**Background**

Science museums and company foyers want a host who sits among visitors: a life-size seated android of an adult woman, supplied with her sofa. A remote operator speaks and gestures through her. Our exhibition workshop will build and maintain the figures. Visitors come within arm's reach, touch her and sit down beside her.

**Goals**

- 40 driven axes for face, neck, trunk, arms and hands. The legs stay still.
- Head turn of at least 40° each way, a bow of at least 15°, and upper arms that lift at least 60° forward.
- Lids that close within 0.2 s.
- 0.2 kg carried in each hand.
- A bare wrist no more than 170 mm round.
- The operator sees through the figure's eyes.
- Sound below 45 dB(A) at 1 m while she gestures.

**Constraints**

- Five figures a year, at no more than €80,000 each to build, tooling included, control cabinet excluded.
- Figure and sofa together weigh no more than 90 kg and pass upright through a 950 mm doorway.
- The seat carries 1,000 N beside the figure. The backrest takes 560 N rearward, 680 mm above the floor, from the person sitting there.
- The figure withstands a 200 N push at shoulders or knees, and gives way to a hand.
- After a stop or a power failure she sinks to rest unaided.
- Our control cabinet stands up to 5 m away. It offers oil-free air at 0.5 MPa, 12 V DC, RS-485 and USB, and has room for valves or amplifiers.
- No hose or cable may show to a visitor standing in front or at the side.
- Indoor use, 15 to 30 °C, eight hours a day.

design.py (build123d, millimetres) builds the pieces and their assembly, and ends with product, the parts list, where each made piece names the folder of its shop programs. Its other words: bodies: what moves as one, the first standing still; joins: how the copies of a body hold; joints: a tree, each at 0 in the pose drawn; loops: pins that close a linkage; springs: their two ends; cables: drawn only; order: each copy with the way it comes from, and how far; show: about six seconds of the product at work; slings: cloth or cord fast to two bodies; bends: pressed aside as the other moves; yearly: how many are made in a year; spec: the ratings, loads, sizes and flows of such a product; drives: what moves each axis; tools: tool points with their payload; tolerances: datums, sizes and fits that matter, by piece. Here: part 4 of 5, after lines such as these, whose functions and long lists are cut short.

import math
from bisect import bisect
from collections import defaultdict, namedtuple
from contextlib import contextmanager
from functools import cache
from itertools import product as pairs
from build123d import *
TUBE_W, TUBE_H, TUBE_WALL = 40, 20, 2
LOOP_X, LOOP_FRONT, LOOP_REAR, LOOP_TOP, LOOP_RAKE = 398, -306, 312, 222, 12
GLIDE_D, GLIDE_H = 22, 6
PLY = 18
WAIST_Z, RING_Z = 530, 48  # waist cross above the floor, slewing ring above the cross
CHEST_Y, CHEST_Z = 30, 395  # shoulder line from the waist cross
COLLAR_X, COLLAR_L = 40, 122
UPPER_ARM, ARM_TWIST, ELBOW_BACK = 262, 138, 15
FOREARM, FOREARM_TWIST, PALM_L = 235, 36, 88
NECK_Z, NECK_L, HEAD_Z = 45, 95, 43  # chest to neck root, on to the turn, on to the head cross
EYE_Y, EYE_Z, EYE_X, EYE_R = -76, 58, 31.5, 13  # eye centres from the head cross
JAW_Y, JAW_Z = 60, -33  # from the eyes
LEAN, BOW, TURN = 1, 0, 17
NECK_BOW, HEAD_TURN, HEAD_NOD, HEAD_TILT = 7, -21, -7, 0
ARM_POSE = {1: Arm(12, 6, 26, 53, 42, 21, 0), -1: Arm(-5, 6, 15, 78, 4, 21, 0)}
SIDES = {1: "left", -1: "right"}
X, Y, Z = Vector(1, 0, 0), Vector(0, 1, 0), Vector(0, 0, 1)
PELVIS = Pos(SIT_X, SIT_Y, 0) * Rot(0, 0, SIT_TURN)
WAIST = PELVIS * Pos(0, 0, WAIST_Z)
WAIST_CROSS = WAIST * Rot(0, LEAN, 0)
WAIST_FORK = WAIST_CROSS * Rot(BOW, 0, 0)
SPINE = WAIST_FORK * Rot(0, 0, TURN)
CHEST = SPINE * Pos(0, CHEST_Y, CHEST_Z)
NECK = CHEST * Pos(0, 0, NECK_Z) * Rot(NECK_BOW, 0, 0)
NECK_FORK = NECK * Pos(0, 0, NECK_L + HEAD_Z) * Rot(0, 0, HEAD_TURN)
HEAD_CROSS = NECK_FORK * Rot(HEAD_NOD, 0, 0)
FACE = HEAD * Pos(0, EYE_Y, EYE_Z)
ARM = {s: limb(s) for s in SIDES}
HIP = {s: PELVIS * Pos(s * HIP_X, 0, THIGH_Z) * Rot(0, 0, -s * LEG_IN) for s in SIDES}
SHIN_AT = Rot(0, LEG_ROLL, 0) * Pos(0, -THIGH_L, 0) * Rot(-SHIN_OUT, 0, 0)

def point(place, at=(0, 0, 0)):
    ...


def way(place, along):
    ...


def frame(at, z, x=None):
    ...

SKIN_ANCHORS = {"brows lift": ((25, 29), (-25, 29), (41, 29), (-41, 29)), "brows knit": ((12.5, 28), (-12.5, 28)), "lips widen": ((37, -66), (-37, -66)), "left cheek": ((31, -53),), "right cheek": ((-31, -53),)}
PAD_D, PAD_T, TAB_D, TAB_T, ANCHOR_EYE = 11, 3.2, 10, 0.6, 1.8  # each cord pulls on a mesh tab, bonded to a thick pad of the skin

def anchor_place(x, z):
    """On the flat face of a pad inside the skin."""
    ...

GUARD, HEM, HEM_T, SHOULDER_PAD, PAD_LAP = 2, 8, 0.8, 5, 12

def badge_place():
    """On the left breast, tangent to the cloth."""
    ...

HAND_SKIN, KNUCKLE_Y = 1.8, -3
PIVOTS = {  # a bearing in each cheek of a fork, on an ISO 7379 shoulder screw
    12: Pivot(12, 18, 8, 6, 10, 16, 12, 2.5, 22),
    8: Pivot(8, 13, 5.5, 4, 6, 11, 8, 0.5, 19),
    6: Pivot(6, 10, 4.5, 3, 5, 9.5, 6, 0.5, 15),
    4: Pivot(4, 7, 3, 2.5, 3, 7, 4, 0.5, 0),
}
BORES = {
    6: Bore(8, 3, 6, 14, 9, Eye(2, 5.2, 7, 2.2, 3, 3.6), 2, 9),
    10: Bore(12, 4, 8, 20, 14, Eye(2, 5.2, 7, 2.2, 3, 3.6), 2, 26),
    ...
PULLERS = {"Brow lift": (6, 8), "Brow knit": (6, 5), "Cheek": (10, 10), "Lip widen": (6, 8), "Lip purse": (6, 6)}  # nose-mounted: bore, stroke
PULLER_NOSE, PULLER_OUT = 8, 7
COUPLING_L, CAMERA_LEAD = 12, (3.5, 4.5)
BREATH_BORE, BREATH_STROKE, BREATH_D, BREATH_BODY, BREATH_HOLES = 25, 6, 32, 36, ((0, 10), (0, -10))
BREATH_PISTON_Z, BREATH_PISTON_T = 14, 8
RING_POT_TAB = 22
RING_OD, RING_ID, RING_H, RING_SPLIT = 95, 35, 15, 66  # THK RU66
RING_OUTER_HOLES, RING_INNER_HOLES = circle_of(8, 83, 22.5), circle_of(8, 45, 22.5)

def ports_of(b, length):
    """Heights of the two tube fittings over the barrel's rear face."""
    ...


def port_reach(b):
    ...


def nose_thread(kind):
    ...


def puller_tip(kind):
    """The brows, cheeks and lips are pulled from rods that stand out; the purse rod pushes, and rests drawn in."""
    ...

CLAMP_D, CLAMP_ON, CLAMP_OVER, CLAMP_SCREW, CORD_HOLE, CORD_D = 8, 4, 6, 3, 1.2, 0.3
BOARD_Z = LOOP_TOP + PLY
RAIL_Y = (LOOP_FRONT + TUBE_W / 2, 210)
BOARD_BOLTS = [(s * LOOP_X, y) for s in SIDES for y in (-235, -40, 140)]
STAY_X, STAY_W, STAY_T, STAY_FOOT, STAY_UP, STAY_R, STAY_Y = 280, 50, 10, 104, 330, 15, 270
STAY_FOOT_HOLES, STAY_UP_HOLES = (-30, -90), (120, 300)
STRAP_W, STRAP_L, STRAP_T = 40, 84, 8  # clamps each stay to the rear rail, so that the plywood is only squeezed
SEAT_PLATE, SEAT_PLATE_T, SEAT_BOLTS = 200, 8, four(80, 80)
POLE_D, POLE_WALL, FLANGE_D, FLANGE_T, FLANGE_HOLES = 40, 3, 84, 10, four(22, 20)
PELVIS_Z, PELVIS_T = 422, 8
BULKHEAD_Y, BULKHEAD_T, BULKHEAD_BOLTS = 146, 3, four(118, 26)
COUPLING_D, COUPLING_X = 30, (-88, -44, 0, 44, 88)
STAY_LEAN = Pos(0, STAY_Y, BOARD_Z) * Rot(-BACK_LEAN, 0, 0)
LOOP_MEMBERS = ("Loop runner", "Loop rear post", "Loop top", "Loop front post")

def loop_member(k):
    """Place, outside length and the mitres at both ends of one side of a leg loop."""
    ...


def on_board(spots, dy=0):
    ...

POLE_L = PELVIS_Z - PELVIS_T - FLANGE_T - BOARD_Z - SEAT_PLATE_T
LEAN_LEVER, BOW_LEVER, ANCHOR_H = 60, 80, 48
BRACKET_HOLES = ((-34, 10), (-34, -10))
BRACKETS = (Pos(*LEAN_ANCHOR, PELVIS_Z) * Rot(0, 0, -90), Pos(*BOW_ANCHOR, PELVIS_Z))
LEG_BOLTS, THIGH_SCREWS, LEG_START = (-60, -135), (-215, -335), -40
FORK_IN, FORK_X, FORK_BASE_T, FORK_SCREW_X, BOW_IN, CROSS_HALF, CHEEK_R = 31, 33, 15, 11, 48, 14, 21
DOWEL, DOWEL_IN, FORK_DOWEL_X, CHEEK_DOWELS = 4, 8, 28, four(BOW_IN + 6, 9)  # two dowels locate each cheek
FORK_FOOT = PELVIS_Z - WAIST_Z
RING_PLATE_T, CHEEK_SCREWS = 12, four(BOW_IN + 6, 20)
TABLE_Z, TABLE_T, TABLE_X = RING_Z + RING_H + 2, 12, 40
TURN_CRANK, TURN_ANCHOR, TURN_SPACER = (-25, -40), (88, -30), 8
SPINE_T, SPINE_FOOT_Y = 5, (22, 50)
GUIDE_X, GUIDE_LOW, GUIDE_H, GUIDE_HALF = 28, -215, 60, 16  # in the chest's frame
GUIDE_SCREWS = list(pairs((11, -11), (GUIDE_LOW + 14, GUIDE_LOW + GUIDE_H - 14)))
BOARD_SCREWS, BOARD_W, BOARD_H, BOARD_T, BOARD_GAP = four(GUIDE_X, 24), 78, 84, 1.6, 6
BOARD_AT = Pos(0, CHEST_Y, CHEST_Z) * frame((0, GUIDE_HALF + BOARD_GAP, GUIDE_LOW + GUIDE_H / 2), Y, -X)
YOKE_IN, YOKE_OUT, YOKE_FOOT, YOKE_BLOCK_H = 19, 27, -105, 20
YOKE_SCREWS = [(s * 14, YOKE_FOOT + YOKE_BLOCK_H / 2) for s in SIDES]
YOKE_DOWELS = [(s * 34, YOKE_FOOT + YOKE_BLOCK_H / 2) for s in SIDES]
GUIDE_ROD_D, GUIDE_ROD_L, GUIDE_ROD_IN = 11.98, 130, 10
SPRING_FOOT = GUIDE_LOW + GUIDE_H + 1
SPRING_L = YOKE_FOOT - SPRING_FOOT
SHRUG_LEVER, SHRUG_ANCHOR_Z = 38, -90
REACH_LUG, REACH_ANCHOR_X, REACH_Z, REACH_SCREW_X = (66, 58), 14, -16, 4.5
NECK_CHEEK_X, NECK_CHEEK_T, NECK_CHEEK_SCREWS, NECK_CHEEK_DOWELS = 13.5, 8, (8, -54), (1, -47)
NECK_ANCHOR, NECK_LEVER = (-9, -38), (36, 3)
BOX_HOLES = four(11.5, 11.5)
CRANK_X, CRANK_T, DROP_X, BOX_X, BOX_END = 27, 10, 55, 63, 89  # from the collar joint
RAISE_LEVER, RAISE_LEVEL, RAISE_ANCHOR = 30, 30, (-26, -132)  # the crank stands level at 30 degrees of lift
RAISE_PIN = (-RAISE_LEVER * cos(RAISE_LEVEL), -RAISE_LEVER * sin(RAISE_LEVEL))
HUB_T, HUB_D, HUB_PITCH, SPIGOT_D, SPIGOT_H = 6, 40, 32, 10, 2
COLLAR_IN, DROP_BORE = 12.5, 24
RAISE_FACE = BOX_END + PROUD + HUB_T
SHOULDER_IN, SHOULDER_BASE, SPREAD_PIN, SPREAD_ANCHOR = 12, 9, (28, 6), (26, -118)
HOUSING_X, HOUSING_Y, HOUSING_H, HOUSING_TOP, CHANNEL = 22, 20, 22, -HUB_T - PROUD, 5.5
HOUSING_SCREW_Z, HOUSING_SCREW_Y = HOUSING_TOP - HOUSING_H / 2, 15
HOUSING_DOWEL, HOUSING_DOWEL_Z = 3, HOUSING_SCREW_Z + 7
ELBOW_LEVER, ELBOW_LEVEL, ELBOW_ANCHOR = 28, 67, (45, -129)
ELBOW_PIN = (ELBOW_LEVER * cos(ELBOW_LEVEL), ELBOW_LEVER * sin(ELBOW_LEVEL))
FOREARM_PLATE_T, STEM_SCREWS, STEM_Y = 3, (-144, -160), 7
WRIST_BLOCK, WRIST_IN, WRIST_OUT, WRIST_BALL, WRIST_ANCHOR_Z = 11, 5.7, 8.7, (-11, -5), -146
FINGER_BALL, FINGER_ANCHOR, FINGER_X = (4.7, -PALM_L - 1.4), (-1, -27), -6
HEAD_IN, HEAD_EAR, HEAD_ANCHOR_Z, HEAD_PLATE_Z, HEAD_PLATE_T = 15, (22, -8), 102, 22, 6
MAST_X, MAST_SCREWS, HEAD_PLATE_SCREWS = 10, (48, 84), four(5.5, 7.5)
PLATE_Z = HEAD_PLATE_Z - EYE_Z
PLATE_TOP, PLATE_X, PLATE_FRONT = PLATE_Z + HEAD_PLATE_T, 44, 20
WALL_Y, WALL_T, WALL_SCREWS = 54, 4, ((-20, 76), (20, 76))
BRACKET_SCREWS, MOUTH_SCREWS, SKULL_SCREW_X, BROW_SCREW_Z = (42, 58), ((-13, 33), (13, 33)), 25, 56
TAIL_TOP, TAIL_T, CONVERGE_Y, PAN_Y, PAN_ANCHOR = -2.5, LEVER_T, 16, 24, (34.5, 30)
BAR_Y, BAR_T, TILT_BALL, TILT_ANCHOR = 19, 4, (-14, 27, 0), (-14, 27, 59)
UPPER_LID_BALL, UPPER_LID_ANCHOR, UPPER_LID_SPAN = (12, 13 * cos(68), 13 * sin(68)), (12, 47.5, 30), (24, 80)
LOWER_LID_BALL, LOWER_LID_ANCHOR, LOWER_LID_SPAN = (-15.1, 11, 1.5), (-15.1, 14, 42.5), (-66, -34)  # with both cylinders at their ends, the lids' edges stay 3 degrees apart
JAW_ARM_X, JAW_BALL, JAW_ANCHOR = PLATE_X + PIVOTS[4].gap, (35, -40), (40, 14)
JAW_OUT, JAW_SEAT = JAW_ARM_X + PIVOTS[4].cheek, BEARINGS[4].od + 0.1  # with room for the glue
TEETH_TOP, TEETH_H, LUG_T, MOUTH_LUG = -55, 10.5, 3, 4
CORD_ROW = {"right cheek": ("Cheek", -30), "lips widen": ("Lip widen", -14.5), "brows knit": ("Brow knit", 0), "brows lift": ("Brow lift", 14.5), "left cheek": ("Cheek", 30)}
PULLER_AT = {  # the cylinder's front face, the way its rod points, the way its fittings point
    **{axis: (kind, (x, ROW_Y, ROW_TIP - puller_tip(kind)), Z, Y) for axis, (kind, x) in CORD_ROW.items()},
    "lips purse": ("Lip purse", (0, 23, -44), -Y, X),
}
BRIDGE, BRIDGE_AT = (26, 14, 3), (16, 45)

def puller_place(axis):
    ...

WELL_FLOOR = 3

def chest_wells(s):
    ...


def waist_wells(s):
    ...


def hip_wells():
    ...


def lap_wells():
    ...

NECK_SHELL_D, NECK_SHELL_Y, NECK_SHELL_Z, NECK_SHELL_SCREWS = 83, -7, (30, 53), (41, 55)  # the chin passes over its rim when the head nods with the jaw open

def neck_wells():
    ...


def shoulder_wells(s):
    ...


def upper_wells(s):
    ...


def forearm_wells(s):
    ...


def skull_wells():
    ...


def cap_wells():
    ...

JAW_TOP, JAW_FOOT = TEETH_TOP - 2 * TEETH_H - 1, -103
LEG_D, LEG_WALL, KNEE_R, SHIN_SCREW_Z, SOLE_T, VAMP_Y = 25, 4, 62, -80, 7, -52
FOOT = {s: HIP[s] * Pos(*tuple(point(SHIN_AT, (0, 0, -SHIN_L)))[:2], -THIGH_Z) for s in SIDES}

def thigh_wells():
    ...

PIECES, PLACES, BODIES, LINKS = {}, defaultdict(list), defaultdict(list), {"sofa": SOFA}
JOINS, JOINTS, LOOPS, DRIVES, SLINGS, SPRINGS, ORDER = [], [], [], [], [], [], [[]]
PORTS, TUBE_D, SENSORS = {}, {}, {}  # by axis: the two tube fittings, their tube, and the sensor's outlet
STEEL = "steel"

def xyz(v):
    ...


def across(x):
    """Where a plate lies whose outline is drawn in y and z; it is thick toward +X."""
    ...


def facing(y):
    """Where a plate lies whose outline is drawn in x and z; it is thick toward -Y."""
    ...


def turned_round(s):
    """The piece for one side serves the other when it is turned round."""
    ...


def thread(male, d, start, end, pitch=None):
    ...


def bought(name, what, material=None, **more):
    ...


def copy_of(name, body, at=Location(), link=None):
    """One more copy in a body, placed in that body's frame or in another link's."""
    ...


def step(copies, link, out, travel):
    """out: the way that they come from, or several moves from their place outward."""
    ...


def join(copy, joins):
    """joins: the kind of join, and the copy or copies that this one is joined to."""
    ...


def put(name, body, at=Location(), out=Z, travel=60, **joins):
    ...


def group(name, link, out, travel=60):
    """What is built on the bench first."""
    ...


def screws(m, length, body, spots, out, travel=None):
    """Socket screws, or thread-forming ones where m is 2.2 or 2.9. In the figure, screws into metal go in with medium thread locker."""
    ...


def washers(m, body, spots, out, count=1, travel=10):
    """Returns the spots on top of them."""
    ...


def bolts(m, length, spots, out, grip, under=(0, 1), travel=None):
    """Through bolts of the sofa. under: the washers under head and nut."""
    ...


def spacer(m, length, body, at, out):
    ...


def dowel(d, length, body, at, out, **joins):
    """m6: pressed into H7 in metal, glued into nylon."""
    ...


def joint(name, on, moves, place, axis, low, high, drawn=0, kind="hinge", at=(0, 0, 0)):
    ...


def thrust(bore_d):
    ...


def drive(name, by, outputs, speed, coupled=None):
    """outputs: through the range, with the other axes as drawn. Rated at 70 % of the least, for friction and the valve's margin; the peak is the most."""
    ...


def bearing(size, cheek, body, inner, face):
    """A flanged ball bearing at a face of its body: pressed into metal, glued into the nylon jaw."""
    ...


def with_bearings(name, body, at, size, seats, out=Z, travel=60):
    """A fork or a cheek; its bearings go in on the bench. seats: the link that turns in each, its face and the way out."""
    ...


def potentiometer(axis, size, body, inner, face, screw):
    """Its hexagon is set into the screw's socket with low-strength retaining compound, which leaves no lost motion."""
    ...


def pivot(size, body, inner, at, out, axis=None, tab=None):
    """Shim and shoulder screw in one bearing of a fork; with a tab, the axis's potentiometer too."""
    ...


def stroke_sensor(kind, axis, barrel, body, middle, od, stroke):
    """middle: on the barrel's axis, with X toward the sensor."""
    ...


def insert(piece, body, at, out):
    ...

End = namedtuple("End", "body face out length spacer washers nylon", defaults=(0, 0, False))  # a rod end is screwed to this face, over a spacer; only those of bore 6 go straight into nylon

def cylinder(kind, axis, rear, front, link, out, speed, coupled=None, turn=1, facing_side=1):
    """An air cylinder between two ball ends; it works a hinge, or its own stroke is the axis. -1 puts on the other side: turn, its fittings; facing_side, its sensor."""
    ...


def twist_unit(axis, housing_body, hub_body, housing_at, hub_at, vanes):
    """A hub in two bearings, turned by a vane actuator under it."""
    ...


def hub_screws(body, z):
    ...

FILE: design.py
def housing_screws(body, s, z, thick, pinned=()):
    """pinned: the plate and the housing, where the plate carries a bearing."""
    for y in SIDES if pinned else ():
        dowel(HOUSING_DOWEL, 2 * thick, body, (s * (HOUSING_X - thick), y * HOUSING_SCREW_Y, z + HOUSING_DOWEL_Z), X * s, press=pinned)
    screws(4, 12 if thick > 4 else 10, body, [(s * (HOUSING_X + thick), y * HOUSING_SCREW_Y, z + HOUSING_SCREW_Z) for y in SIDES], X * s)


def shell(name, body, at, wells, m, length, out, travel=120):
    copy = put(name, body, at, out, travel)
    screws(m, length, body, [point(at, Vector(floor) + well * WELL_FLOOR) for floor, well in wells], way(at, wells[0][1]), travel)
    return copy


def build_sofa():
    tops = {}
    for s in SIDES:
        with group(f"{SIDES[s]} leg loop", "sofa", X * s):
            members = []
            for k, name in enumerate(LOOP_MEMBERS):
                members.append(put(name, "sofa", Pos(s * LOOP_X, 0, 0) * loop_member(k)[0], X * s, weld=members[-1:] + members[:k // 3]))
            for y in (LOOP_FRONT + GLIDE_D, LOOP_REAR - GLIDE_D):
                put(bought("Glide", f"self-adhesive nylon furniture glide {GLIDE_D} x {GLIDE_H}", "PA6", finish="black plastic"), "sofa", Pos(s * LOOP_X, y, GLIDE_H), -Z, 10, glue=members[0])
        tops[s] = members[2]
    for y in RAIL_Y:
        put("Sofa rail", "sofa", Pos(0, y, LOOP_TOP - TUBE_H / 2) * Rot(90, 0, 0), weld=tops.values())
    board = put("Seat board", "sofa", Pos(0, 0, LOOP_TOP))
    bolts(8, 30, [(x, y, LOOP_TOP - TUBE_WALL) for x, y in BOARD_BOLTS], -Z, TUBE_WALL + PLY, travel=3 * TUBE_H)
    with group("pole", "sofa", Z):
        plate = put("Seat plate", "sofa", PELVIS * Pos(0, 0, BOARD_Z))
        pole = put("Pole", "sofa", PELVIS * Pos(0, 0, BOARD_Z + SEAT_PLATE_T), weld=plate)
        put("Pole flange", "sofa", PELVIS * Pos(0, 0, BOARD_Z + SEAT_PLATE_T + POLE_L), weld=pole)
    bolts(8, 40, [(x, y, BOARD_Z + SEAT_PLATE_T) for x, y in on_board(SEAT_BOLTS)], Z, SEAT_PLATE_T + PLY, (1, 1))
    for x, y in on_board(BULKHEAD_BOLTS, BULKHEAD_Y):
        put(bought("Tee nut", "pronged tee nut DIN 1624 M6", STEEL, finish="zinc", threads=[thread(False, 6, Z * 1.2, Z * -9)]), "sofa", Pos(x, y, BOARD_Z), travel=12, press=board)
    with group("bulkhead", "sofa", -Z):  # it is let down from below on the looms' slack, and the couplings come out of it
        under = PELVIS * Pos(0, BULKHEAD_Y, LOOP_TOP - BULKHEAD_T)
        put("Bulkhead", "sofa", under)
        for x in COUPLING_X:
            name = bought("Multi-tube coupling", "bulkhead multi-tube coupling, up to 32 ways, keyed, M30x1.5", "aluminium", grams=90, threads=[thread(True, COUPLING_D, Z * 0, Z * COUPLING_L, 1.5)]) if x else bought("Signal socket", "circular bulkhead socket, 19 poles, keyed, 60 V 3 A, M30x1.5", "aluminium", grams=70, threads=[thread(True, COUPLING_D, Z * 0, Z * COUPLING_L, 1.5)])
            put(name, "sofa", under * Pos(x, 0, 0), -Z, 20)
            put(bought("Coupling nut", "lock nut M30x1.5", "brass", finish="nickel", threads=[thread(False, COUPLING_D, Z * 0, Z * 4, 1.5)]), "sofa", under * Pos(x, 0, BULKHEAD_T), Z, 20)
    screws(6, 25, "sofa", washers(6, "sofa", [(x, y, LOOP_TOP - BULKHEAD_T) for x, y in on_board(BULKHEAD_BOLTS, BULKHEAD_Y)], -Z), -Z)
    for s in SIDES:
        put("Back stay", "sofa", Pos(s * STAY_X, STAY_Y, BOARD_Z))
        put("Stay strap", "sofa", Pos(s * STAY_X, RAIL_Y[1], LOOP_TOP - TUBE_H - STRAP_T), -Z, 20)
    bolts(8, 70, [(s * STAY_X, STAY_Y + y, BOARD_Z + STAY_T) for s in SIDES for y in STAY_FOOT_HOLES], Z, STAY_T + PLY + TUBE_H + STRAP_T)
    back = put("Back board", "sofa", STAY_LEAN * facing(PLY), Y)
    bolts(8, 40, [point(STAY_LEAN, (s * STAY_X, -STAY_T, z)) for s in SIDES for z in STAY_UP_HOLES], way(STAY_LEAN, -Y), STAY_T + PLY)
    upholster("Seat", board, Z, 220)
    return back


def upholster(name, board, out, travel):
    pad = put(f"{name} pad", "sofa", out=out, travel=travel, glue=board)
    put(bought(f"{name} cover", f"sewn {name.lower()} cover, imitation leather", "leather", finish="#ece8da leather"), "sofa", out=out, travel=travel, glue=pad)  # imitation leather, glued to the foam and stapled under the board

def build_waist():
    p, half, ring = PIVOTS[12], BORES[40].eye.half, Pos(0, 0, RING_Z)
    LINKS["waist"] = WAIST
    base = lambda *at: point(WAIST, at)
    put("Pelvis plate", "sofa", PELVIS * Pos(0, 0, PELVIS_Z))
    foot = put("Fork base", "sofa", WAIST * Pos(0, 0, FORK_FOOT))
    screws(6, 30, "sofa", [base(x, y, FORK_FOOT + FORK_BASE_T) for x, y in FLANGE_HOLES], Z)
    for s in SIDES:
        out = way(WAIST, Y * s)
        cheek = with_bearings("Fork cheek", "sofa", WAIST * turned_round(-s) * facing(-FORK_IN), 12, [("waist cross", base(0, s * (FORK_IN + p.cheek), 0), out)], out, 20)
        for x in SIDES:
            dowel(DOWEL, p.cheek + DOWEL_IN, "sofa", base(x * FORK_DOWEL_X, s * (FORK_IN - DOWEL_IN), FORK_FOOT + FORK_BASE_T / 2), out, press=[cheek, foot])
        screws(6, 25, "sofa", [base(x * FORK_SCREW_X, s * (FORK_IN + p.cheek), FORK_FOOT + FORK_BASE_T / 2) for x in SIDES], way(WAIST, Y * s))
    for bracket in BRACKETS:
        put("Cylinder bracket", "sofa", PELVIS * bracket)
        screws(6, 20, "sofa", [point(PELVIS * bracket, (x, y, 12)) for x, y in BRACKET_HOLES], Z)
    anchors = [End("sofa", point(PELVIS * bracket, (-half, 0, ANCHOR_H)), way(PELVIS * bracket, X), 35) for bracket in BRACKETS]

    cross = joint("waist lean", "sofa", "waist cross", WAIST_CROSS, Y, -8, 8, LEAN)
    put("Waist cross", cross, travel=110)
    for s in SIDES:
        pivot(12, "sofa", cross, base(0, s * (FORK_IN + p.cheek), 0), way(WAIST, Y * s), "waist lean", -Z if s > 0 else None)
    cylinder("Lean", "waist lean", anchors[0], End(cross, (0, half, -LEAN_LEVER), -Y, 35), "waist", [Y * -14, X * -80], 20)

    cheeks = joint("waist bow", cross, "waist fork", WAIST_FORK, X, -5, 20, BOW)
    faces = {s: (s * (BOW_IN + p.cheek), 0, 0) for s in SIDES}
    with group("bow fork", cheeks, Z, 130):
        plate = put("Ring plate", cheeks, ring)
        for s in SIDES:
            cheek = with_bearings("Bow lever" if s > 0 else "Bow cheek", cheeks, across(BOW_IN if s > 0 else -BOW_IN - p.cheek), 12, [(cross, faces[s], X * s)], -Z)
            for x, y in CHEEK_DOWELS[:2]:
                dowel(DOWEL, RING_PLATE_T + DOWEL_IN, cheeks, (s * x, y, RING_Z - RING_PLATE_T - DOWEL_IN), Z, press=[cheek, plate])
        screws(6, 16, cheeks, [(x, y, RING_Z - 6.2) for x, y in CHEEK_SCREWS], Z)
    for s in SIDES:
        pivot(12, cheeks, cross, faces[s], X * s, "waist bow", Z if s < 0 else None)
    cylinder("Bow", "waist bow", anchors[1], End(cheeks, (BOW_IN + p.cheek, 0, -BOW_LEVER), X, 35, washers=1), "waist", X, 20)

    spine, what = joint("waist turn", cheeks, "spine", SPINE, Z, -20, 20, TURN, at=(0, 0, RING_Z + RING_H / 2)), "crossed roller bearing RU66"
    step([copy_of(bought("Slewing outer ring", what, STEEL), cheeks, ring), copy_of(bought("Slewing inner ring", what, STEEL, threads=[thread(False, 4, (x, y, RING_H), (x, y, 0)) for x, y in RING_INNER_HOLES]), spine, ring)], cheeks, Z, 30)
    screws(4, 20, cheeks, [(x, y, RING_Z + RING_H - 4.4) for x, y in RING_OUTER_HOLES], Z)
    put("Turntable", spine, Pos(0, 0, TABLE_Z))
    top = TABLE_Z + TABLE_T
    screws(4, 20, spine, [(x, y, top - 4.5) for x, y in RING_INNER_HOLES], Z)
    put("Spacer 5x31", cheeks, Pos(0, 0, RING_Z - 1), Z, 40)
    step([post := copy_of(bought("Screw M5x40", "ISO4762 M5x40"), cheeks, frame((0, 0, RING_Z + 30), Z, Y), spine)], spine, Z, 45)
    potentiometer("waist turn", 8, spine, cheeks, frame((0, 0, top), Z, Y), post)
    cylinder("Turn", "waist turn", End(cheeks, (*TURN_ANCHOR, RING_Z), Z, 65, top + TURN_SPACER - RING_Z), End(spine, (*TURN_CRANK, top), Z, 35, TURN_SPACER), cheeks, Z, 30)

    block_at, what = Pos(0, CHEST_Y, CHEST_Z + GUIDE_LOW), f"compact air cylinder, double acting, bore {BREATH_BORE}, stroke {BREATH_STROKE}, with magnet"
    chest = joint("breathing", spine, "chest", CHEST, Z, 0, BREATH_STROKE, kind="slide", at=(0, 0, GUIDE_LOW + GUIDE_H / 2))
    put("Spine plate", spine, across(TABLE_X), X)
    screws(5, 12, spine, [(TABLE_X + SPINE_T, y, TABLE_Z + TABLE_T / 2) for y in SPINE_FOOT_Y], X)
    with group("breathing slide", spine, -X, 100):
        block = put("Guide block", spine, block_at)
        for s, (z, out) in pairs(SIDES, ((GUIDE_H, Z), (0, -Z))):
            put(bought("Guide bush", "flanged plain bush 12 x 14 x 12, PTFE on bronze", "bronze"), spine, block_at * frame((s * GUIDE_X, 0, z), out), out, 15, press=block)
        on_block = block_at * Pos(0, 0, GUIDE_H)
        parts = [copy_of(bought("Breath cylinder", what, "aluminium", grams=70, threads=[thread(False, 4, (x, y, 0), (x, y, 10)) for x, y in BREATH_HOLES]), spine, on_block), copy_of(bought("Breath piston rod", what, STEEL, threads=[thread(False, 6, Z * (BREATH_BODY + BREATH_PISTON_Z), Z * (BREATH_BODY + 1))]), chest, on_block, spine)]
        step(parts, spine, Z, 20)
        stroke_sensor("Breath", "breathing", parts[0], spine, on_block * Pos(0, 0, BREATH_PISTON_Z + (BREATH_PISTON_T + BREATH_STROKE) / 2) * Rot(0, 0, 90), BREATH_D, BREATH_STROKE)
        screws(4, 20, spine, [point(block_at, (x, y, GUIDE_H - 12)) for x, y in BREATH_HOLES], -Z)
        drive("breathing", parts, [thrust(BREATH_BORE)], 10)
        PORTS["breathing"] = [(spine, point(on_block, (0, -21, z)), -Y) for z in (7, BREATH_BODY - 6)]
        TUBE_D["breathing"] = 3
        for x, z in BOARD_SCREWS:
            spacer(3, BOARD_GAP, spine, point(block_at, (x, GUIDE_HALF, GUIDE_H / 2 + z)), Y)
        put("Sensor board", spine, BOARD_AT, Y, 20)
        screws(3, 12, spine, [point(BOARD_AT, (x, y, BOARD_T)) for x, y in BOARD_SCREWS], Y)
    put("Spine plate", spine, across(-TABLE_X - SPINE_T), -X)
    screws(5, 12, spine, [(-TABLE_X - SPINE_T, y, TABLE_Z + TABLE_T / 2) for y in SPINE_FOOT_Y], -X)
    for s in SIDES:
        screws(4, 12, spine, [(s * (TABLE_X + SPINE_T), CHEST_Y + y, CHEST_Z + z) for y, z in GUIDE_SCREWS], X * s)


def build_chest():
    """The yoke on its guide rods, with the neck between its plates."""
    p, top = PIVOTS[6], YOKE_FOOT + YOKE_BLOCK_H
    for s in SIDES:
        foot = Pos(s * GUIDE_X, 0, SPRING_FOOT)
        spring = put("Breath spring", "spine", Pos(0, CHEST_Y, CHEST_Z) * foot)
        SPRINGS.append({"copy": spring, "from": ["spine", xyz(point(CHEST * foot))], "to": ["chest", xyz(point(CHEST * foot, Z * SPRING_L))]})
    with group("yoke block", "chest", Z, 130):
        block = put("Yoke block", "chest", Pos(0, 0, YOKE_FOOT))
        for s in SIDES:
            put(bought("Guide rod", f"hardened and ground shaft 12 g6 x {GUIDE_ROD_L}, one end tapped M6", STEEL, threads=[thread(False, 6, Z * 0, Z * -14)]), "chest", Pos(s * GUIDE_X, 0, YOKE_FOOT + GUIDE_ROD_IN), -Z, 20)
        screws(6, 20, "chest", [(s * GUIDE_X, 0, top) for s in SIDES], Z)
    screws(6, 30, "chest", [(0, 0, top)], Z)

    def yoke_plate(name, y, at):
        plate = with_bearings(name, "chest", at, 8, [(f"{side} collar cross", (s * COLLAR_X, y * YOKE_OUT, 0), Y * y) for s, side in SIDES.items()], Y * y)
        for x, z in YOKE_DOWELS:
            dowel(DOWEL, 2 * DOWEL_IN, "chest", (x, y * (YOKE_IN - DOWEL_IN), z), Y * y, press=[plate, block])
        screws(5, 16, "chest", [(x, y * YOKE_OUT, z) for x, z in YOKE_SCREWS], Y * y)
        return plate

    front = yoke_plate("Front yoke plate", -1, facing(-YOKE_IN))
    neck = joint("neck root", "chest", "neck", NECK, X, -12, 12, NECK_BOW)
    fork = joint("head turn", neck, "neck fork", NECK_FORK, Z, -45, 45, HEAD_TURN, at=(0, 0, HOUSING_SCREW_Z - HEAD_Z))
    for s in SIDES:
        cheek = put("Neck cheek", "chest", across(NECK_CHEEK_X if s > 0 else -NECK_CHEEK_X - NECK_CHEEK_T), X * s)
        for z in NECK_CHEEK_DOWELS:
            dowel(DOWEL, 2 * DOWEL_IN, "chest", (s * (NECK_CHEEK_X + NECK_CHEEK_T / 2), DOWEL_IN - YOKE_IN, z), -Y, press=[front, cheek])
        screws(4, 16, "chest", [(s * (NECK_CHEEK_X + NECK_CHEEK_T / 2), -YOKE_OUT, z) for z in NECK_CHEEK_SCREWS], -Y)
        face = (s * (HOUSING_X + p.cheek), 0, 0)
        plate = with_bearings("Neck lever" if s > 0 else "Neck plate", neck, across(HOUSING_X if s > 0 else -HOUSING_X - p.cheek), 6, [("chest", face, X * s)], X * s)
        pivot(6, neck, "chest", face, X * s, "neck root", Z if s < 0 else None)
        if s > 0:
            half = BORES[20].eye.half
            cylinder("Neck", "neck root", End("chest", (NECK_CHEEK_X, *NECK_ANCHOR), -X, 30, NECK_CHEEK_X - half), End(neck, (HOUSING_X, *NECK_LEVER), -X, 35, HOUSING_X - half), "chest", -X, 40)
            with group("head turn unit", neck, -X):
                housing = twist_unit("head turn", neck, fork, Pos(0, 0, NECK_L), Pos(0, 0, -HEAD_Z), 2)
        housing_screws(neck, s, NECK_L, p.cheek, [plate, housing])
    yoke_plate("Rear yoke plate", 1, facing(YOKE_OUT))
    screws(4, 16, "chest", [(s * (NECK_CHEEK_X + NECK_CHEEK_T / 2), YOKE_OUT, z) for s in SIDES for z in NECK_CHEEK_SCREWS], Y)
    put("Reach bracket", "chest", Pos(0, YOKE_OUT, REACH_Z - 20), Y)
    screws(4, 45, "chest", [(s * REACH_SCREW_X, REACH_LUG[1] + 8, REACH_Z - 14) for s in SIDES], Y)


def build_shoulder(s):
    side, arm, pose, p = SIDES[s], ARM[s], ARM_POSE[s], PIVOTS[8]
    cross = joint(f"{side} shrug", "chest", f"{side} collar cross", arm.collar, -Y * s, 0, 12)
    collar = joint(f"{side} reach", cross, f"{side} collar", arm.collar, -Z * s, -8, 8)
    shoulder = joint(f"{side} arm raise", collar, f"{side} shoulder", arm.shoulder * turned_round(s), -X * s, -10, 70, pose.lift, at=((BOX_X + BOX_END) / 2 - COLLAR_L, 0, 0))
    with group(f"{side} collar", collar, X * s):
        link = put("Collar link", collar, Rot(0, 90 - 90 * s, 0))
        bearing("raise", link, collar, shoulder, frame((s * BOX_END, 0, 0), X * s))
        bearing("raise", link, collar, shoulder, frame((s * BOX_X, 0, 0), -X * s))
        for z in SIDES:
            bearing(8, link, collar, cross, frame((0, 0, z * (COLLAR_IN + p.cheek)), Z * z))
        put("Drop plate", collar, across(DROP_X if s > 0 else -BOX_X), -X * s, 15)
        screws(4, 30, collar, [(s * (BOX_END - 4.5), y, z) for y, z in BOX_HOLES], X * s)
        face, what = frame((s * DROP_X, 0, 0), -X * s, -Z), "hollow-shaft potentiometer 5 kOhm, 12 mm bore"
        step([copy_of(bought("Ring potentiometer", what, "PBT-GF30", finish="black plastic"), collar, face), hub := copy_of(bought("Ring potentiometer hub", what, "brass"), shoulder, face, collar)], collar, [X * -s * 8, Y * -40], 0)
        screws(3, 8, collar, [point(face, (RING_POT_TAB, 0, 2))], -X * s)
        SENSORS[f"{side} arm raise"] = (collar, point(face, (-12, 0, 6)), Z)
        crank_x = CRANK_X - COLLAR_L
        crank = put("Raise crank", shoulder, across(crank_x) if s > 0 else frame((crank_x + CRANK_T, 0, 0), -X, -Y), -Y * s)
        shaft = put("Raise shaft", shoulder, frame((RAISE_FACE - COLLAR_L, 0, 0), X, Y), X, 80, glue=hub)  # with low-strength retaining compound
        dowel(4, 20, shoulder, (crank_x + CRANK_T / 2, 0, -10), Z, press=[crank, shaft])
        put("Collar cross", cross, out=-X * s, travel=30)
        for z in SIDES:
            pivot(8, collar, cross, (0, 0, z * (COLLAR_IN + p.cheek)), Z * z, f"{side} reach", X * s if z < 0 else None)
    for y in SIDES:
        pivot(8, "chest", cross, (s * COLLAR_X, y * YOKE_OUT, 0), Y * y, f"{side} shrug", -Z if y < 0 else None)
    cylinder("Shrug", f"{side} shrug", End("chest", (s * (COLLAR_X + SHRUG_LEVER), YOKE_OUT, SHRUG_ANCHOR_Z), Y, 25), End(collar, (s * SHRUG_LEVER, YOKE_OUT, 0), Y, 25), "chest", Y, 30, f"{side} reach")
    cylinder("Reach", f"{side} reach", End("chest", (s * REACH_ANCHOR_X, REACH_LUG[1], REACH_Z - 8), Z, 25), End(collar, (s * REACH_LUG[0], REACH_LUG[1], -8), -Z, 30), "chest", Y, 30, f"{side} shrug")
    cylinder("Raise", f"{side} arm raise", End(collar, (s * DROP_X, *RAISE_ANCHOR), -X * s, 25), End(shoulder, (crank_x + CRANK_T, s * RAISE_PIN[0], RAISE_PIN[1]), X, 25), collar, -Y, 60, turn=s)
    with_bearings("Shoulder fork", shoulder, Location(), 8, [(f"{side} upper arm", (0, y * (SHOULDER_IN + p.cheek), 0), Y * y) for y in SIDES], X, 20)
    screws(5, 14, shoulder, [(RAISE_FACE - COLLAR_L + SHOULDER_BASE, 0, z * HUB_PITCH / 2) for z in SIDES], X)


def hang_arm(s):
    side, shoulder, p = SIDES[s], f"{SIDES[s]} shoulder", PIVOTS[8]
    upper = joint(f"{side} arm spread", shoulder, f"{side} upper arm", ARM[s].upper * turned_round(s), -Y, 0, 45, ARM_POSE[s].spread)
    with group(f"{side} arm", upper, X + Z * 0.4, 160):
        put("Upper arm", upper)
        build_arm(s, upper)
    for y in SIDES:
        pivot(8, shoulder, upper, (0, y * (SHOULDER_IN + p.cheek), 0), Y * y, f"{side} arm spread", -X if y == s else None)
    lug = 2 * BORES[32].eye.half - SHOULDER_IN
    cylinder("Spread", f"{side} arm spread", End(upper, (SPREAD_ANCHOR[0], lug, SPREAD_ANCHOR[1]), -Y, 25), End(shoulder, (SPREAD_PIN[0], -SHOULDER_IN, SPREAD_PIN[1]), Y, 25), upper, X, 60)
    for y in SIDES:
        shell(f"Shoulder shell {'A' if y < 0 else 'B'}", upper, Location(), shoulder_wells(y), 3, 8, Y * y, 60)


def build_arm(s, upper):
    side, arm, pose, p = SIDES[s], ARM[s], ARM_POSE[s], PIVOTS[6]
    lower = joint(f"{side} arm twist", upper, f"{side} elbow fork", arm.lower, -Z * s, -35, 35, pose.twist, at=(0, 0, HOUSING_SCREW_Z - ARM_TWIST))
    with group(f"{side} arm twist unit", upper, -Z, 30):
        housing = twist_unit(f"{side} arm twist", lower, upper, Pos(0, 0, -ARM_TWIST), Pos(0, 0, -ARM_TWIST), 2)
    hub_screws(upper, -ARM_TWIST)
    elbow = joint(f"{side} elbow", lower, f"{side} elbow block", arm.elbow, -X, 20, 115, pose.elbow)
    forearm = joint(f"{side} forearm twist", elbow, f"{side} forearm", arm.forearm, Z * s, -30, 90, pose.roll, at=(0, 0, HOUSING_SCREW_Z - FOREARM_TWIST))
    wrist = joint(f"{side} wrist bend", forearm, f"{side} wrist", arm.wrist, -X, -30, 30, pose.bend)
    hand = joint(f"{side} wrist side", wrist, f"{side} hand", arm.hand, -Y * s, -15, 15, pose.side)
    fingers = joint(f"{side} fingers", hand, f"{side} knuckles", arm.hand, X, 0, 60, at=(0, KNUCKLE_Y, -PALM_L))
    faces = {x: (x * (HOUSING_X + p.cheek), ELBOW_BACK, -UPPER_ARM) for x in SIDES}
    for x in SIDES:
        plate = with_bearings("Elbow anchor plate" if x > 0 else "Elbow plate", lower, across(HOUSING_X if x > 0 else -HOUSING_X - p.cheek), 6, [(elbow, faces[x], X * x)], X * x, 20)
        housing_screws(lower, x, -ARM_TWIST, p.cheek, [plate, housing])
    with group(f"{side} forearm", elbow, -Z):
        with group(f"{side} forearm twist unit", elbow, Z):
            twist_unit(f"{side} forearm twist", forearm, elbow, Pos(0, 0, -FOREARM_TWIST), Pos(0, 0, -FOREARM_TWIST), 1)
        put("Elbow block", elbow, travel=20)
        hub_screws(elbow, -FOREARM_TWIST)
        for x in SIDES:
            put("Forearm plate", forearm, across(HOUSING_X if x > 0 else -HOUSING_X - FOREARM_PLATE_T), X * x, 20)
            housing_screws(forearm, x, -FOREARM_TWIST, FOREARM_PLATE_T)
        put("Wrist stem", forearm, out=-Z, travel=40)
        for x in SIDES:
            screws(3, 10, forearm, [(x * (HOUSING_X + FOREARM_PLATE_T), STEM_Y, z) for z in STEM_SCREWS], X * x)
        block = put("Wrist block", wrist, out=-Z, travel=20)
        put("Wrist pin", wrist, frame((0, 0, 0), X, -Z), X, 25)
        with group(f"{side} hand", hand, -Z, 25):
            palm = put(f"{side.title()} palm", hand)
            face = s * (FINGER_X - 3)
            insert(palm, hand, (face, *FINGER_ANCHOR), X * s)
            for x in SIDES:
                insert(palm, hand, (x * WRIST_OUT, *WRIST_BALL), X * x)
            with group(f"{side} fingers", fingers, -Z, 20):
                insert(put(f"{side.title()} fingers", fingers), fingers, (face, *FINGER_BALL), X * s)
            dowel(3, 60, hand, (-30 * s, KNUCKLE_Y, -PALM_L), X * s, glue=palm)
            cylinder("Finger", f"{side} fingers", End(hand, (face, *FINGER_ANCHOR), X * s, 12), End(fingers, (face, *FINGER_BALL), X * s, 12), hand, Y, 90)
            put(f"{side.title()} thumb", hand, out=-X * s, travel=30, glue=palm)
        dowel(2, 20, wrist, (0, -11, 0), Y, press=block)
        for x, axis, other in ((1, "bend", "side"), (-1, "side", "bend")):
            cylinder("Wrist", f"{side} wrist {axis}", End(forearm, (x * WRIST_OUT, WRIST_BALL[0], WRIST_ANCHOR_Z), X * x, 10), End(hand, (x * WRIST_OUT, *WRIST_BALL), X * x, 12), forearm, [X * x * 4, Y * -40], 90, f"{side} wrist {other}", facing_side=x)
    for x in SIDES:
        pivot(6, lower, elbow, faces[x], X * x, f"{side} elbow", Z if x < 0 else None)
    half = BORES[25].eye.half
    cylinder("Elbow", f"{side} elbow", End(lower, (HOUSING_X, *ELBOW_ANCHOR), -X, 40, HOUSING_X - half, 2), End(elbow, (half, *ELBOW_PIN), -X, 25), lower, Y, 90)
    for x in SIDES:
        shell("Upper arm shell", lower, Pos(0, ELBOW_BACK, 0) * turned_round(x), upper_wells(1), 3, 8, X * x, 45)
        shell(f"{SIDES[x].title()} forearm shell", forearm, Location(), forearm_wells(x), 3, 6, X * x, 45)


def puller(axis):
    """A nose-mounted cylinder of the face, held in its lug by a thin nut; those that pull cords carry a clamp."""
    kind, place = PULLER_AT[axis][0], puller_place(axis)
    (bore_d, stroke), m, along, tip = PULLERS[kind], nose_thread(kind), way(place, Z), puller_tip(kind)
    b, what = BORES[bore_d], f"miniature air cylinder, double acting, bore {bore_d}, stroke {stroke}, nose M{m}"
    rod = joint(axis, "head", f"{axis} rod", FACE * place, -Z if axis in CORD_ROW else Z, 0, stroke, kind="slide")
    threaded = {"threads": [thread(True, b.rod, Z * tip, Z * (tip - CLAMP_ON))]} if axis in CORD_ROW else {}
    parts = [copy_of(bought(f"{kind} cylinder", what, "brass", finish="nickel", grams=round(0.7 * b.grams), threads=[thread(True, m, Z * 0, Z * PULLER_NOSE)]), "head", place), copy_of(bought(f"{kind} piston rod", what, STEEL, **threaded), rod)]
    step(parts, "head", [-along * (tip + 2), Y * 20] if axis in CORD_ROW else -along, tip + 2)
    put(bought(f"Thin nut M{m}", f"ISO4035 M{m}"), "head", place * Pos(0, 0, LUG_T), [along * (tip - LUG_T + 1), Y * 20] if axis in CORD_ROW else along, tip)
    if axis in CORD_ROW:
        height = CLAMP_OVER - 2.4
        threads = [thread(False, b.rod, Z * -CLAMP_ON, Z * 0), thread(False, CLAMP_SCREW, (CLAMP_D / 2, 0, height), (-CORD_HOLE / 2, 0, height))]
        put(bought(f"Cord clamp M{b.rod}", f"cord clamp for rod end M{b.rod}, set screw M{CLAMP_SCREW}", "brass", threads=threads), rod, Pos(0, 0, tip), [Z * (CLAMP_ON + 0.5), X * 20])
    drive(axis, parts, [thrust(bore_d) - (thrust(b.rod) if axis in CORD_ROW else 0)], 40)
    PORTS[axis] = [("head", point(place, (port_reach(b), 0, z - b.dead - stroke)), way(place, X)) for z in ports_of(b, b.dead + stroke)]
    TUBE_D[axis] = b.port
    return rod, parts[1]


def build_eyes():
    half, under = BORES[6].eye.half, TAIL_TOP - TAIL_T
    bracket = put("Eye bracket", "head")
    cradle = joint("eyes tilt", "head", "eye cradle", FACE, X, -20, 20)
    upper = joint("upper lids", "head", "upper lid bail", FACE, X, -10, 40)
    lower = joint("lower lids", "head", "lower lid bail", FACE, -X, 0, 15)
    eyes = {s: joint("eyes pan" if s < 0 else "left eye", cradle, f"{SIDES[s]} eyeball", FACE * Pos(s * EYE_X, 0, 0), Z, *((-30, 30) if s < 0 else (-50, 40))) for s in SIDES}
    put("Eye cradle", cradle, out=-Z, travel=20)
    put("Lower lids", lower, out=-Y - Z, travel=30)
    put("Upper lids", upper, out=Z - Y, travel=30)
    dowel(3, 28, "head", (-14, 0, 0), X, glue=bracket)

    def beside(body, at, length):
        out = X * math.copysign(1, at[0])
        return End(body, Vector(at) - out * half, out, length, nylon=True)

    cylinder("Upper lid", "upper lids", beside("head", UPPER_LID_ANCHOR, 13), beside(upper, UPPER_LID_BALL, 12), "head", [X * 3, Z * 30], 400)
    cylinder("Lower lid", "lower lids", beside("head", LOWER_LID_ANCHOR, 13), beside(lower, LOWER_LID_BALL, 12), "head", -X, 150)
    with group("eye bar", cradle, [Y * 6, X * -1.7, Y * 54]):
        put("Eye bar", cradle)
        for s, eye in eyes.items():
            carrier = put(f"{SIDES[s].title()} eye carrier", eye, out=-Y, travel=35)
            dowel(2, 16, eye, (0, 0, -8), Z, glue=carrier)
            with group(f"{SIDES[s]} eyeball", eye, -Y, 20):
                ball = put("Eyeball", eye, glue=carrier)
                put("Iris", eye, out=-Y, travel=10, glue=ball)
                put(bought("Eye camera", "camera head, 3.9 mm, 0.08 W, for a separate USB bridge", "glass", finish="black plastic"), eye, out=Y, travel=20, glue=ball)
    screws(2.2, 9.5, cradle, [(s * 2.8, BAR_Y + BAR_T, 0) for s in SIDES], Y)
    cylinder("Eye tilt", "eyes tilt", beside("head", TILT_ANCHOR, 13), beside(cradle, TILT_BALL, 12), "head", [X * -3, Y * 40], 200)
    cylinder("Eye pan", "eyes pan", End(cradle, (*PAN_ANCHOR, under), -Z, 13, nylon=True), End(eyes[-1], (0, PAN_Y, under), -Z, 12, nylon=True), cradle, -Z, 200)
    cylinder("Converge", "eyes converge", *(End(eyes[s], (0, CONVERGE_Y, under), -Z, 12, nylon=True) for s in (-1, 1)), cradle, -Z, 20)


def build_head():
    p = PIVOTS[6]
    out, (ear_y, _) = HEAD_IN + p.cheek, HEAD_EAR
    with_bearings("Neck fork", "neck fork", Location(), 6, [("head cross", (s * out, 0, 0), X * s) for s in SIDES], travel=20)
    hub_screws("neck fork", -HEAD_Z)
    cross = joint("head nod", "neck fork", "head cross", HEAD_CROSS, X, -20, 20, HEAD_NOD)
    joint("head tilt", cross, "head", FACE, Y, -20, 20, HEAD_TILT, at=(0, -EYE_Y, -EYE_Z))
    mast = Pos(0, -EYE_Y, -EYE_Z)
    put("Head cross", cross, travel=20)
    for s in SIDES:
        pivot(6, "neck fork", cross, (s * out, 0, 0), X * s, "head nod", -Z if s > 0 else None)
    with_bearings("Head yoke", "head", mast, 6, [(cross, point(mast, (0, s * out, 0)), Y * s) for s in SIDES], travel=30)
    for s in SIDES:
        pivot(6, "head", cross, point(mast, (0, s * out, 0)), Y * s, "head tilt", Z if s < 0 else None)
    for s, axis, other in ((1, "nod", "tilt"), (-1, "tilt", "nod")):
        cylinder("Head", f"head {axis}", End("head", point(mast, (s * MAST_X, ear_y, HEAD_ANCHOR_Z)), X * s, 30, out - MAST_X), End("neck fork", (s * out, *HEAD_EAR), X * s, 20), "head", X * s, 60, f"head {other}")
    with group("head plate", "head", [Z * 2, Y * -80]):
        plate = put("Head plate", "head", Pos(0, 0, PLATE_Z))
        for s in SIDES:  # on heat-conducting tape: the cameras' heat goes into the plate, not into the eyes
            put(bought("Camera bridge", "USB bridge module for a camera head, 5 V 0.42 W", "FR4", finish="green plastic"), "head", Pos(s * BRIDGE_AT[0], BRIDGE_AT[1], PLATE_TOP), travel=10, glue=plate)
        with group("mouth", "head", -Z, 20):
            mouth = put("Mouth frame", "head")
            put("Teeth", "head", Pos(0, 0, TEETH_TOP), -Z, 15, glue=mouth)
            rod, tip = puller("lips purse")
            step([pusher := copy_of("Lip pusher", rod, link="head")], "head", -Y, 20)
            JOINS.append([pusher, tip, "glue"])
        screws(3, 10, "head", [(x, y, PLATE_Z - MOUTH_LUG) for x, y in MOUTH_SCREWS], -Z)
    screws(3, 14, "head", [point(mast, (x, y, HEAD_PLATE_Z + HEAD_PLATE_T)) for x, y in HEAD_PLATE_SCREWS], Z)
    with group("face", "head", Z, 120):
        with group("eye unit", "head", -Y):
            build_eyes()
        with group("face wall", "head", Y):
            insert(put("Face wall", "head"), "head", (JAW_OUT, *JAW_ANCHOR), X)
        screws(2.9, 13, "head", [(0, WALL_Y + WALL_T, z) for z in BRACKET_SCREWS], Y)
        for axis in CORD_ROW:
            puller(axis)
    screws(3, 10, "head", [(x, y, PLATE_TOP + 4) for x, y in WALL_SCREWS], Z)
    jaw = joint("jaw", "head", "lower jaw", FACE, X, 0, 15, at=(0, JAW_Y, JAW_Z))
    with group("jaw", jaw, -Y, 110):
        bone = with_bearings("Jaw", jaw, Location(), 4, [("head", (s * JAW_OUT, JAW_Y, JAW_Z), X * s) for s in SIDES])
        insert(bone, jaw, (JAW_OUT, *JAW_BALL), X)
        teeth = put("Teeth", jaw, Pos(0, 0, JAW_TOP) * Rot(0, 180, 0), glue=bone)
        put("Tongue", jaw, Pos(0, 0, JAW_TOP + 3.5), glue=teeth)
    for s in SIDES:
        pivot(4, jaw, "head", (s * JAW_OUT, JAW_Y, JAW_Z), X * s)
    cylinder("Jaw", "jaw", End("head", (JAW_OUT, *JAW_ANCHOR), X, 12), End(jaw, (JAW_OUT, *JAW_BALL), X, 12), "head", X, 120)


def build_leg(s):
    shin = HIP[s] * SHIN_AT
    with group(f"{SIDES[s]} leg", "sofa", way(HIP[s], -Y), 320):
        tube = put("Leg tube", "sofa", HIP[s])
        put(bought("Tube plug", f"ribbed plug for tube {LEG_D} x {LEG_WALL}", "LDPE", finish="black plastic"), "sofa", HIP[s] * frame(Y * LEG_START, Y), way(HIP[s], Y), 15, press=tube)
        down = way(shin, -Z)
        cover = put("Shin shell", "sofa", shin, down, 330)
        screws(4, 8, "sofa", [point(shin, (0, -LEG_D / 2 - WELL_FLOOR, SHIN_SCREW_Z))], way(shin, -Y))
        skin = put("Leg skin", "sofa", shin, down, 330, press=cover)
        put(bought("Sock", "ankle sock", "fabric", finish="#e4dccb fabric", grams=15), "sofa", shin, down, 100, press=skin)
        foot = put("Foot", "sofa", FOOT[s], down, glue=tube)
        put(bought("Shoe", "flat mule, size 24 cm", "leather", finish="#1b1a1c leather", grams=170), "sofa", FOOT[s], way(FOOT[s], -Y), 240, press=foot)  # slipped on: the vamp is stretched over the foot
        shell("Thigh shell", "sofa", HIP[s], thigh_wells(), 4, 8, Z)
    screws(6, 35, "sofa", washers(6, "sofa", [point(HIP[s], (0, y, LEG_D / 2)) for y in LEG_BOLTS], Z), Z)


def build_shells():
    shell("Hip shell", "sofa", PELVIS, hip_wells(), 4, 12, way(PELVIS, Y), 160)
    for s, side in SIDES.items():
        shell(f"{side.title()} waist shell", "spine", Pos(0, CHEST_Y, CHEST_Z), waist_wells(s), 4, 8, X * s)
        shell("Neck shell", "neck", Pos(0, NECK_SHELL_Y, 0) * turned_round(s), neck_wells(), 3, 8, X * s, 50)
    for s in SIDES:
        shell("Back shell" if s > 0 else "Chest shell", "chest", Location(), chest_wells(s), 4, 10, Y * s)
    *low, brow = skull_wells()
    shell("Skull", "head", Location(), low, 3, 8, -Y)
    screws(2.9, 9.5, "head", [Vector(brow[0]) - Y * WELL_FLOOR], -Y)
    shell("Skull cap", "head", Location(), cap_wells(), 3, 12, Y, 90)


def worn(name, body, link, between, at=Location(), **joins):
    """Skin or cloth, drawn in a link's frame."""
    copy = copy_of(name, body, at, link)
    ORDER[-1].append({"put": [copy], "in_place": "opened"})
    if between:
        SLINGS.append([copy, *between])
    join(copy, joins)
    return copy


def dress():
    navy, hair = "#171a21 fabric", "#15110f fabric"
    neck = worn("Neck skin", "head", "head", ("head", "chest"))
    ORDER.append([])  # on the bench, with the skin inside out: the tabs are bonded on with silicone adhesive, each with its cord
    face = worn("Face skin", "head", "head", ("head", "lower jaw"), press="Skull cap-1", glue=neck)  # stretched over skull and cap; the rim of its hatch grips the cap all round
    for x, z in sum(SKIN_ANCHORS.values(), ()):
        put(bought("Skin anchor", f"anchor tab {TAB_D} mm with cord eye, polyester mesh potted in silicone", "silicone", finish="white plastic"), "head", anchor_place(x, z), way(anchor_place(x, z), Z), 10, glue=face)
    bench = ORDER.pop()
    ORDER[-1] += [{"group": "face skin", "steps": bench}, {"put": ["@face skin"], "in_place": "opened"}]  # the cords are fed into their liners as it is pulled on
    SLINGS.extend([face, "head", f"{lid} lid bail"] for lid in ("lower", "upper"))  # the skin's lids are bonded to the bails' beads with primer and silicone adhesive, and carry the lashes
    for axis, (kind, _) in CORD_ROW.items():  # each cord is drawn just taut and clamped through the cap's window
        put(bought("Cord screw", f"ISO4026 M{CLAMP_SCREW}x4"), f"{axis} rod", frame((CORD_D - CORD_HOLE / 2 + 4, 0, puller_tip(kind) + CLAMP_OVER - 2.4), X), X, 100)
    for side in SIDES.values():
        put(bought(f"{side.title()} eyebrow", f"rooted eyebrow, {side}", "fabric", finish="#3a2a22 fabric"), "head", out=-Y, travel=10, sew=face)  # single hairs, set into the skin by needle
        put(bought(f"{side.title()} lashes", f"rooted lashes, {side}", "fabric", finish=hair), "upper lid bail", out=-Y, travel=10, sew=face, glue="Upper lids-1")
    for side in SIDES.values():
        worn(bought(f"{side.title()} shoulder pad", f"quilted shoulder pad, {side}, foam {SHOULDER_PAD} mm", "foam", finish="#d8d2c4 foam"), "chest", "chest", None, glue=["Chest shell-1", "Back shell-1"])
        guard = bought(f"{side.title()} elbow guard", f"sewn elbow guard, {side}, spacer fabric {GUARD} mm", "fabric", finish="#d8d2c4 fabric", grams=13)
        worn(guard, f"{side} elbow block", "chest", (f"{side} forearm", f"{side} elbow fork"))  # hook-and-loop tabs, not drawn, hold its hems in the shells
    shirt = worn(bought("Shirt", "cotton shirt, body and collar", "fabric", finish=navy, grams=150), "chest", "chest", ("chest", "spine"))
    for side in SIDES.values():
        upper_arm, fork, block, forearm, hand = (f"{side} {link}" for link in ("upper arm", "elbow fork", "elbow block", "forearm", "hand"))
        glove = worn(f"{side.title()} hand skin", hand, hand, (hand, forearm), press=f"{side.title()} palm-1")  # its rim is bonded to the cuff of the forearm's shells with primer and silicone adhesive
        SLINGS.append([glove, hand, f"{side} knuckles"])
        worn(bought(f"{side.title()} upper sleeve", f"cotton shirt, {side} upper sleeve", "fabric", finish=navy, grams=25), upper_arm, "chest", (fork, "chest"), sew=shirt)
        worn(bought(f"{side.title()} lower sleeve", f"cotton shirt, {side} lower sleeve with cuff", "fabric", finish=navy, grams=25), block, "chest", (forearm, fork))  # shirt and sleeves are one garment
    worn(bought("Skirt", "pleated skirt", "fabric", finish=navy, grams=380), "sofa", "sofa", ("sofa", "spine"), PELVIS, sew="Seat cover-1")  # it hangs from its waistband and only lies on the seat
    worn(bought("Scarf", "silk scarf, tied in a bow", "fabric", finish="#a03458 fabric", grams=40), "neck", "head", ("head", "chest"), press=neck)  # knotted round the neck
    wig = worn(bought("Wig", "wig, parted at the side", "fabric", finish=hair, grams=160), "head", "head", None, sew=face)  # fibre on a net cap, held by hook-and-loop strips
    worn(bought("Braid", "braided hair piece", "fabric", finish=hair, grams=60), "chest", "head", ("head", "chest"), sew=[wig, shirt])  # plaited from the wig's own hair; it only lies on the shirt
    put(bought("Badge", "self-adhesive name badge 92 x 60", "PVC", finish="#e9e2e6 plastic", grams=12), "chest", badge_place(), way(badge_place(), Z), 20, glue=shirt)


def build():
    back_board = build_sofa()
    build_waist()
    for s in SIDES:
        build_leg(s)
    shell("Lap shell", "sofa", PELVIS, lap_wells(), 4, 10, Z, 140)
    build_chest()
    for s in SIDES:
        build_shoulder(s)
    build_head()
    build_shells()
    for s in SIDES:
        hang_arm(s)
    dress()
    upholster("Back", back_board, way(STAY_LEAN, Z), 560)


build()

# ---------------------------------------------------------------- Tubes, leads and pull cords

# A way names a link, then the points that lie in that link's frame.
# The sleeves are filled to 65 % at most. Each is tied at its two ends only, and its service loop holds more than its joints' ranges take:
# at the waist 63 mm for 46, at the neck 39 for 30, at the shoulders 136 for 78, at the left elbow 40 for 26, at the right one 63 for 41 and 79 for 58.
LOOMS = {  # braided sleeves with tubes and leads: diameter, the coupling or loom that each comes from, its way to where it fans out
    "waist": (14, -88, ["sofa", (1, 39, 315), (10, 19, 416), (-13, 1, 460)]),
    "head": (17, 44, ["sofa", (39, 53, 310), (54, 55, 450), (73, 57, 508), "spine", (58, 56, 77), (86, -18, 143), (69, -56, 169), "chest", (10, -112, -192)]),
    "left arm": (16, 88, ["sofa", (40, 34, 305), (30, 23, 401), (112, 21, 503), "spine", (80, 44, 61), (72, 62, 140), "chest", (66, -12, -185)]),
    "right arm": (16, -44, ["sofa", (32, 45, 329), (14, 55, 422), (-50, 15, 491), "spine", (-80, 50, 36), (-69, 62, 148), "chest", (-66, -12, -185)]),
    "neck": (17, "head", ["chest", (-32, -106, -128), (-26, -86, -68), "neck", (9, -41, -27), (2, -36, 45), (-26, -32, 96), "neck fork", (-26, -29, -19), "head", (-42, 84, -44)]),
    "left upper arm": (15, "left arm", ["chest", (52, -58, -140), (50, -85, -77), "left collar", (36, -70, -32), "left shoulder", (-55, -40, -30), "left upper arm", (-33, -13, -40), (-22, 18, -100)]),
    "left forearm": (8, "left upper arm", ["left elbow fork", (-11, 26, -145), (-24, 34, -191), (-21, 38, -227), (-9, 30, -243), (20, -2, -251), "left elbow block", (27, -21, -25), "left forearm", (10, -27, -55), (19, -20, -97), (16, -14, -116)]),
    "left wrist": (7, "left upper arm", ["left elbow fork", (-23, 42, -147), (-29, 39, -187), (-24, 46, -228), (-20, 34, -245), (-9, -3, -250), "left elbow block", (0, -25, -20), "left forearm", (-5, -27, -52), (-19, -21, -93), (-16, -14, -116)]),
    "right upper arm": (15, "right arm", ["chest", (-52, -52, -140), (-55, -82, -78), "right collar", (-43, -68, -35), "right shoulder", (-36, 26, -28), "right upper arm", (-24, 4, -45), (-22, -18, -100)]),
    "right forearm": (8, "right upper arm", ["right elbow fork", (11, 26, -143), (18, 34, -175), (20, 51, -218), (14, 39, -242), (5, 5, -248), "right elbow block", (4, -26, -34), "right forearm", (9, -26, -53), (19, -20, -96), (16, -14, -116)]),
    "right wrist": (7, "right upper arm", ["right elbow fork", (-17, 28, -123), (-30, 34, -158), (-26, 43, -195), (-19, 46, -228), (-11, 30, -243), (1, -6, -240), "right elbow block", (1, -30, -34), "right forearm", (-4, -25, -58), (-18, -22, -92), (-16, -14, -116)]),
}
HARNESS_WAYS = {  # from each header of the sensor board to its loom, or to the signal socket
    "signal": ["spine", (19, 86, 146), (9, 71, 92), "sofa", (-27, 33, 512), (2, 38, 443), (17, 58, 324)],
    "waist": ["spine", (-13, 83, 133), (-64, 66, 88), "waist fork", (-70, 31, -2)],
    "left arm": ["spine", (56, 49, 219)],
    "right arm": ["spine", (-54, 50, 210)],
    "head": ["spine", (-15, 44, 279), (-15, 21, 283)],
}
AXIS_WAYS = {  # by loom and axis: the ways of the two air tubes, and of the sensor's lead; those that cross a joint hang in a bow of slack
    "waist": {
        "waist lean": (["sofa", (-15, -77, 440), (-22, -90, 447), (-27, -94, 455)], ["sofa", (14, -76, 426), (18, -90, 446)], ["sofa", (28, 22, 522)]),
        "waist bow": (["sofa", (50, -49, 487), (153, -74, 482), (177, -104, 472)], ["sofa", (59, -53, 450), (150, -36, 472), (163, -46, 467)], ["waist fork", (-93, 9, -10)]),
        "waist turn": (["waist fork", (63, 38, 35), (66, -6, 125)], ["waist fork", (-32, -56, 42), (-5, -51, 125)], ["spine", (-13, 61, 82), (-2, 10, 97)]),
        "breathing": (["spine", (-33, 83, 59), (-7, 12, 161), (-11, -17, 231)], ["spine", (-16, 82, 59), (-5, 9, 161), (-4, -19, 242)], ["spine", (-30, 70, 233), (4, 72, 257)]),
    },
    "head": {
        "neck root": (["chest", (10, -53, -38)], ["chest", (-10, -79, -77)], ["chest", (9, -111, -120), (3, -93, -105), (-9, -85, -77), (-11, -84, -39), (-27, -73, -11), "neck", (-44, -6, -6)]),
        "head turn": (["chest", (9, -111, -83)], ["chest", (11, -104, -72)], ["chest", (25, -93, -121), (0, -91, -51)]),
    },
    "left arm": {
        "left shrug": (["chest", (72, 65, -86)], ["chest", (75, 64, -57)], ["chest", (56, -19, -72), (44, -45, -10)]),
        "left reach": (["chest", (53, 36, -95), (53, 32, -31), (52, 36, 1), (44, 46, 7)], ["chest", (53, 36, -95), (52, 31, -31), (53, 32, 3), (59, 43, 9)], ["chest", (57, 33, -84), (56, 16, -64)]),
        "left arm raise": (["left collar", (32, -33, -165), (28, -69, -134)], ["chest", (74, -71, -72)], ["chest", (80, 5, -89), "left collar", (33, 12, 20), (42, 7, 24)]),
    },
    "right arm": {
        "right shrug": (["chest", (-74, 64, -86)], ["chest", (-73, 65, -58)], ["chest", (-54, -27, -63), (-41, -44, -9)]),
        "right reach": (["chest", (-53, 36, -95), (-52, 32, -30), (-51, 38, 3), (-44, 47, 8)], ["chest", (-53, 36, -95), (-52, 31, -30), (-53, 32, 2), (-59, 43, 9)], ["chest", (-53, 16, -105)]),
        "right arm raise": (["right collar", (-37, -38, -169), (-22, -58, -128)], ["chest", (-55, -23, -139), (-62, -56, -85), (-77, -63, -67)], ["chest", (-59, 3, -89), "right collar", (-31, -17, 21)]),
    },
    "neck": {
        "head nod": (["head", (-23, 86, -31), (-2, 82, -19), (14, 85, -3), (49, 81, 6)], ["head", (-10, 88, -20), (22, 80, -20), (47, 73, -28), (59, 85, -18)], ["head", (-10, 86, -51), "neck fork", (32, 13, 13), (38, 8, 8)]),
        "head tilt": (["head", (-51, 109, 13)], ["head", (-45, 93, -14)], ["head", (-16, 36, -55)]),
        "lips purse": (["head", (-38, 78, -44), (-31, 73, -47), (-12, 51, -47), (-5, 36, -60), (5, 32, -57), (9, 34, -52)], ["head", (-19, 43, -52), (10, 35, -73)]),
        "left cheek": (["head", (-5, 90, -23)], ["head", (-16, 86, -21), (26, 78, 21)]),
        "right cheek": (["head", (-39, 82, -12)], ["head", (-43, 84, 2)]),
        "upper lids": (["head", (10, 108, -19), (22, 52, 5), (21, 42, 22)], ["head", (-28, 85, -11), (-11, 83, -9), (0, 50, -3), (4, 39, -1), (23, 27, 4)], ["head", (10, 109, -19), (24, 53, 4), (37, 33, 27), (27, 26, 35)]),
        "lower lids": (["head", (-48, 56, -8)], ["head", (-49, 63, -21)], ["head", (-55, 52, -13)]),
        "eyes tilt": (["head", (-39, 106, 2), (-43, 50, 34)], ["head", (-46, 58, -11)], ["head", (-39, 82, -30), (-14, 46, 8)]),
        "eyes pan": (["head", (12, 107, -14), (26, 35, -20)], ["head", (-39, 82, -30), (-25, 62, -17), (-11, 35, -21)], ["head", (-21, 78, -19)]),
        "eyes converge": (["head", (-34, 44, -46), (-44, 26, -33)], ["head", (-38, 37, -48), (-36, 21, -33)], ["head", (-38, 67, -41), (-38, 49, -37), (-37, 33, -29), (-30, 5, -24)]),
        "brows knit": (["head", (-35, 94, -28)], ["head", (-50, 94, -12)]),
        "brows lift": (["head", (9, 109, -14)], ["head", (-11, 89, -10)]),
        "lips widen": (["head", (-38, 86, -22)], ["head", (-39, 89, -10)]),
        "jaw": (["head", (10, 109, -22), (28, 26, 16), (44, 27, 18)], ["head", (10, 108, -25), (18, 90, -24), (42, 58, -21), (33, 34, -22), (38, 26, -18)]),
    },
    "left upper arm": {
        "left arm twist": (["left upper arm", (3, 25, -131), "left elbow fork", (13, 27, -195), (17, 24, -209), (16, 14, -215)], ["left elbow fork", (-16, 33, -213), (-13, 18, -221)], ["left elbow fork", (-15, -23, -144), (-12, -27, -173), (-5, -22, -209)]),
        "left elbow": (["left upper arm", (-21, 28, -116), "left elbow fork", (-30, 42, -132)], ["left elbow fork", (-26, 40, -198)], ["left elbow fork", (-35, 29, -219), (-44, 16, -253)]),
        "left arm spread": (["left upper arm", (13, 24, -104)], ["left upper arm", (5, 27, -73), (20, 25, -63)], ["left upper arm", (-23, 10, -53), "left shoulder", (-1, 38, -11)]),
    },
    "left forearm": {
        "left forearm twist": ([], ["left forearm", (-5, -12, -121)], ["left forearm", (8, -15, -112)]),
        "left fingers": (["left forearm", (2, 15, -140), (13, 5, -234), "left hand", (7, 5, -17), (8, 1, -30)], ["left forearm", (11, 17, -147), (20, 11, -179), (11, 4, -238), "left hand", (5, 3, -27), (5, 2, -55)]),
    },
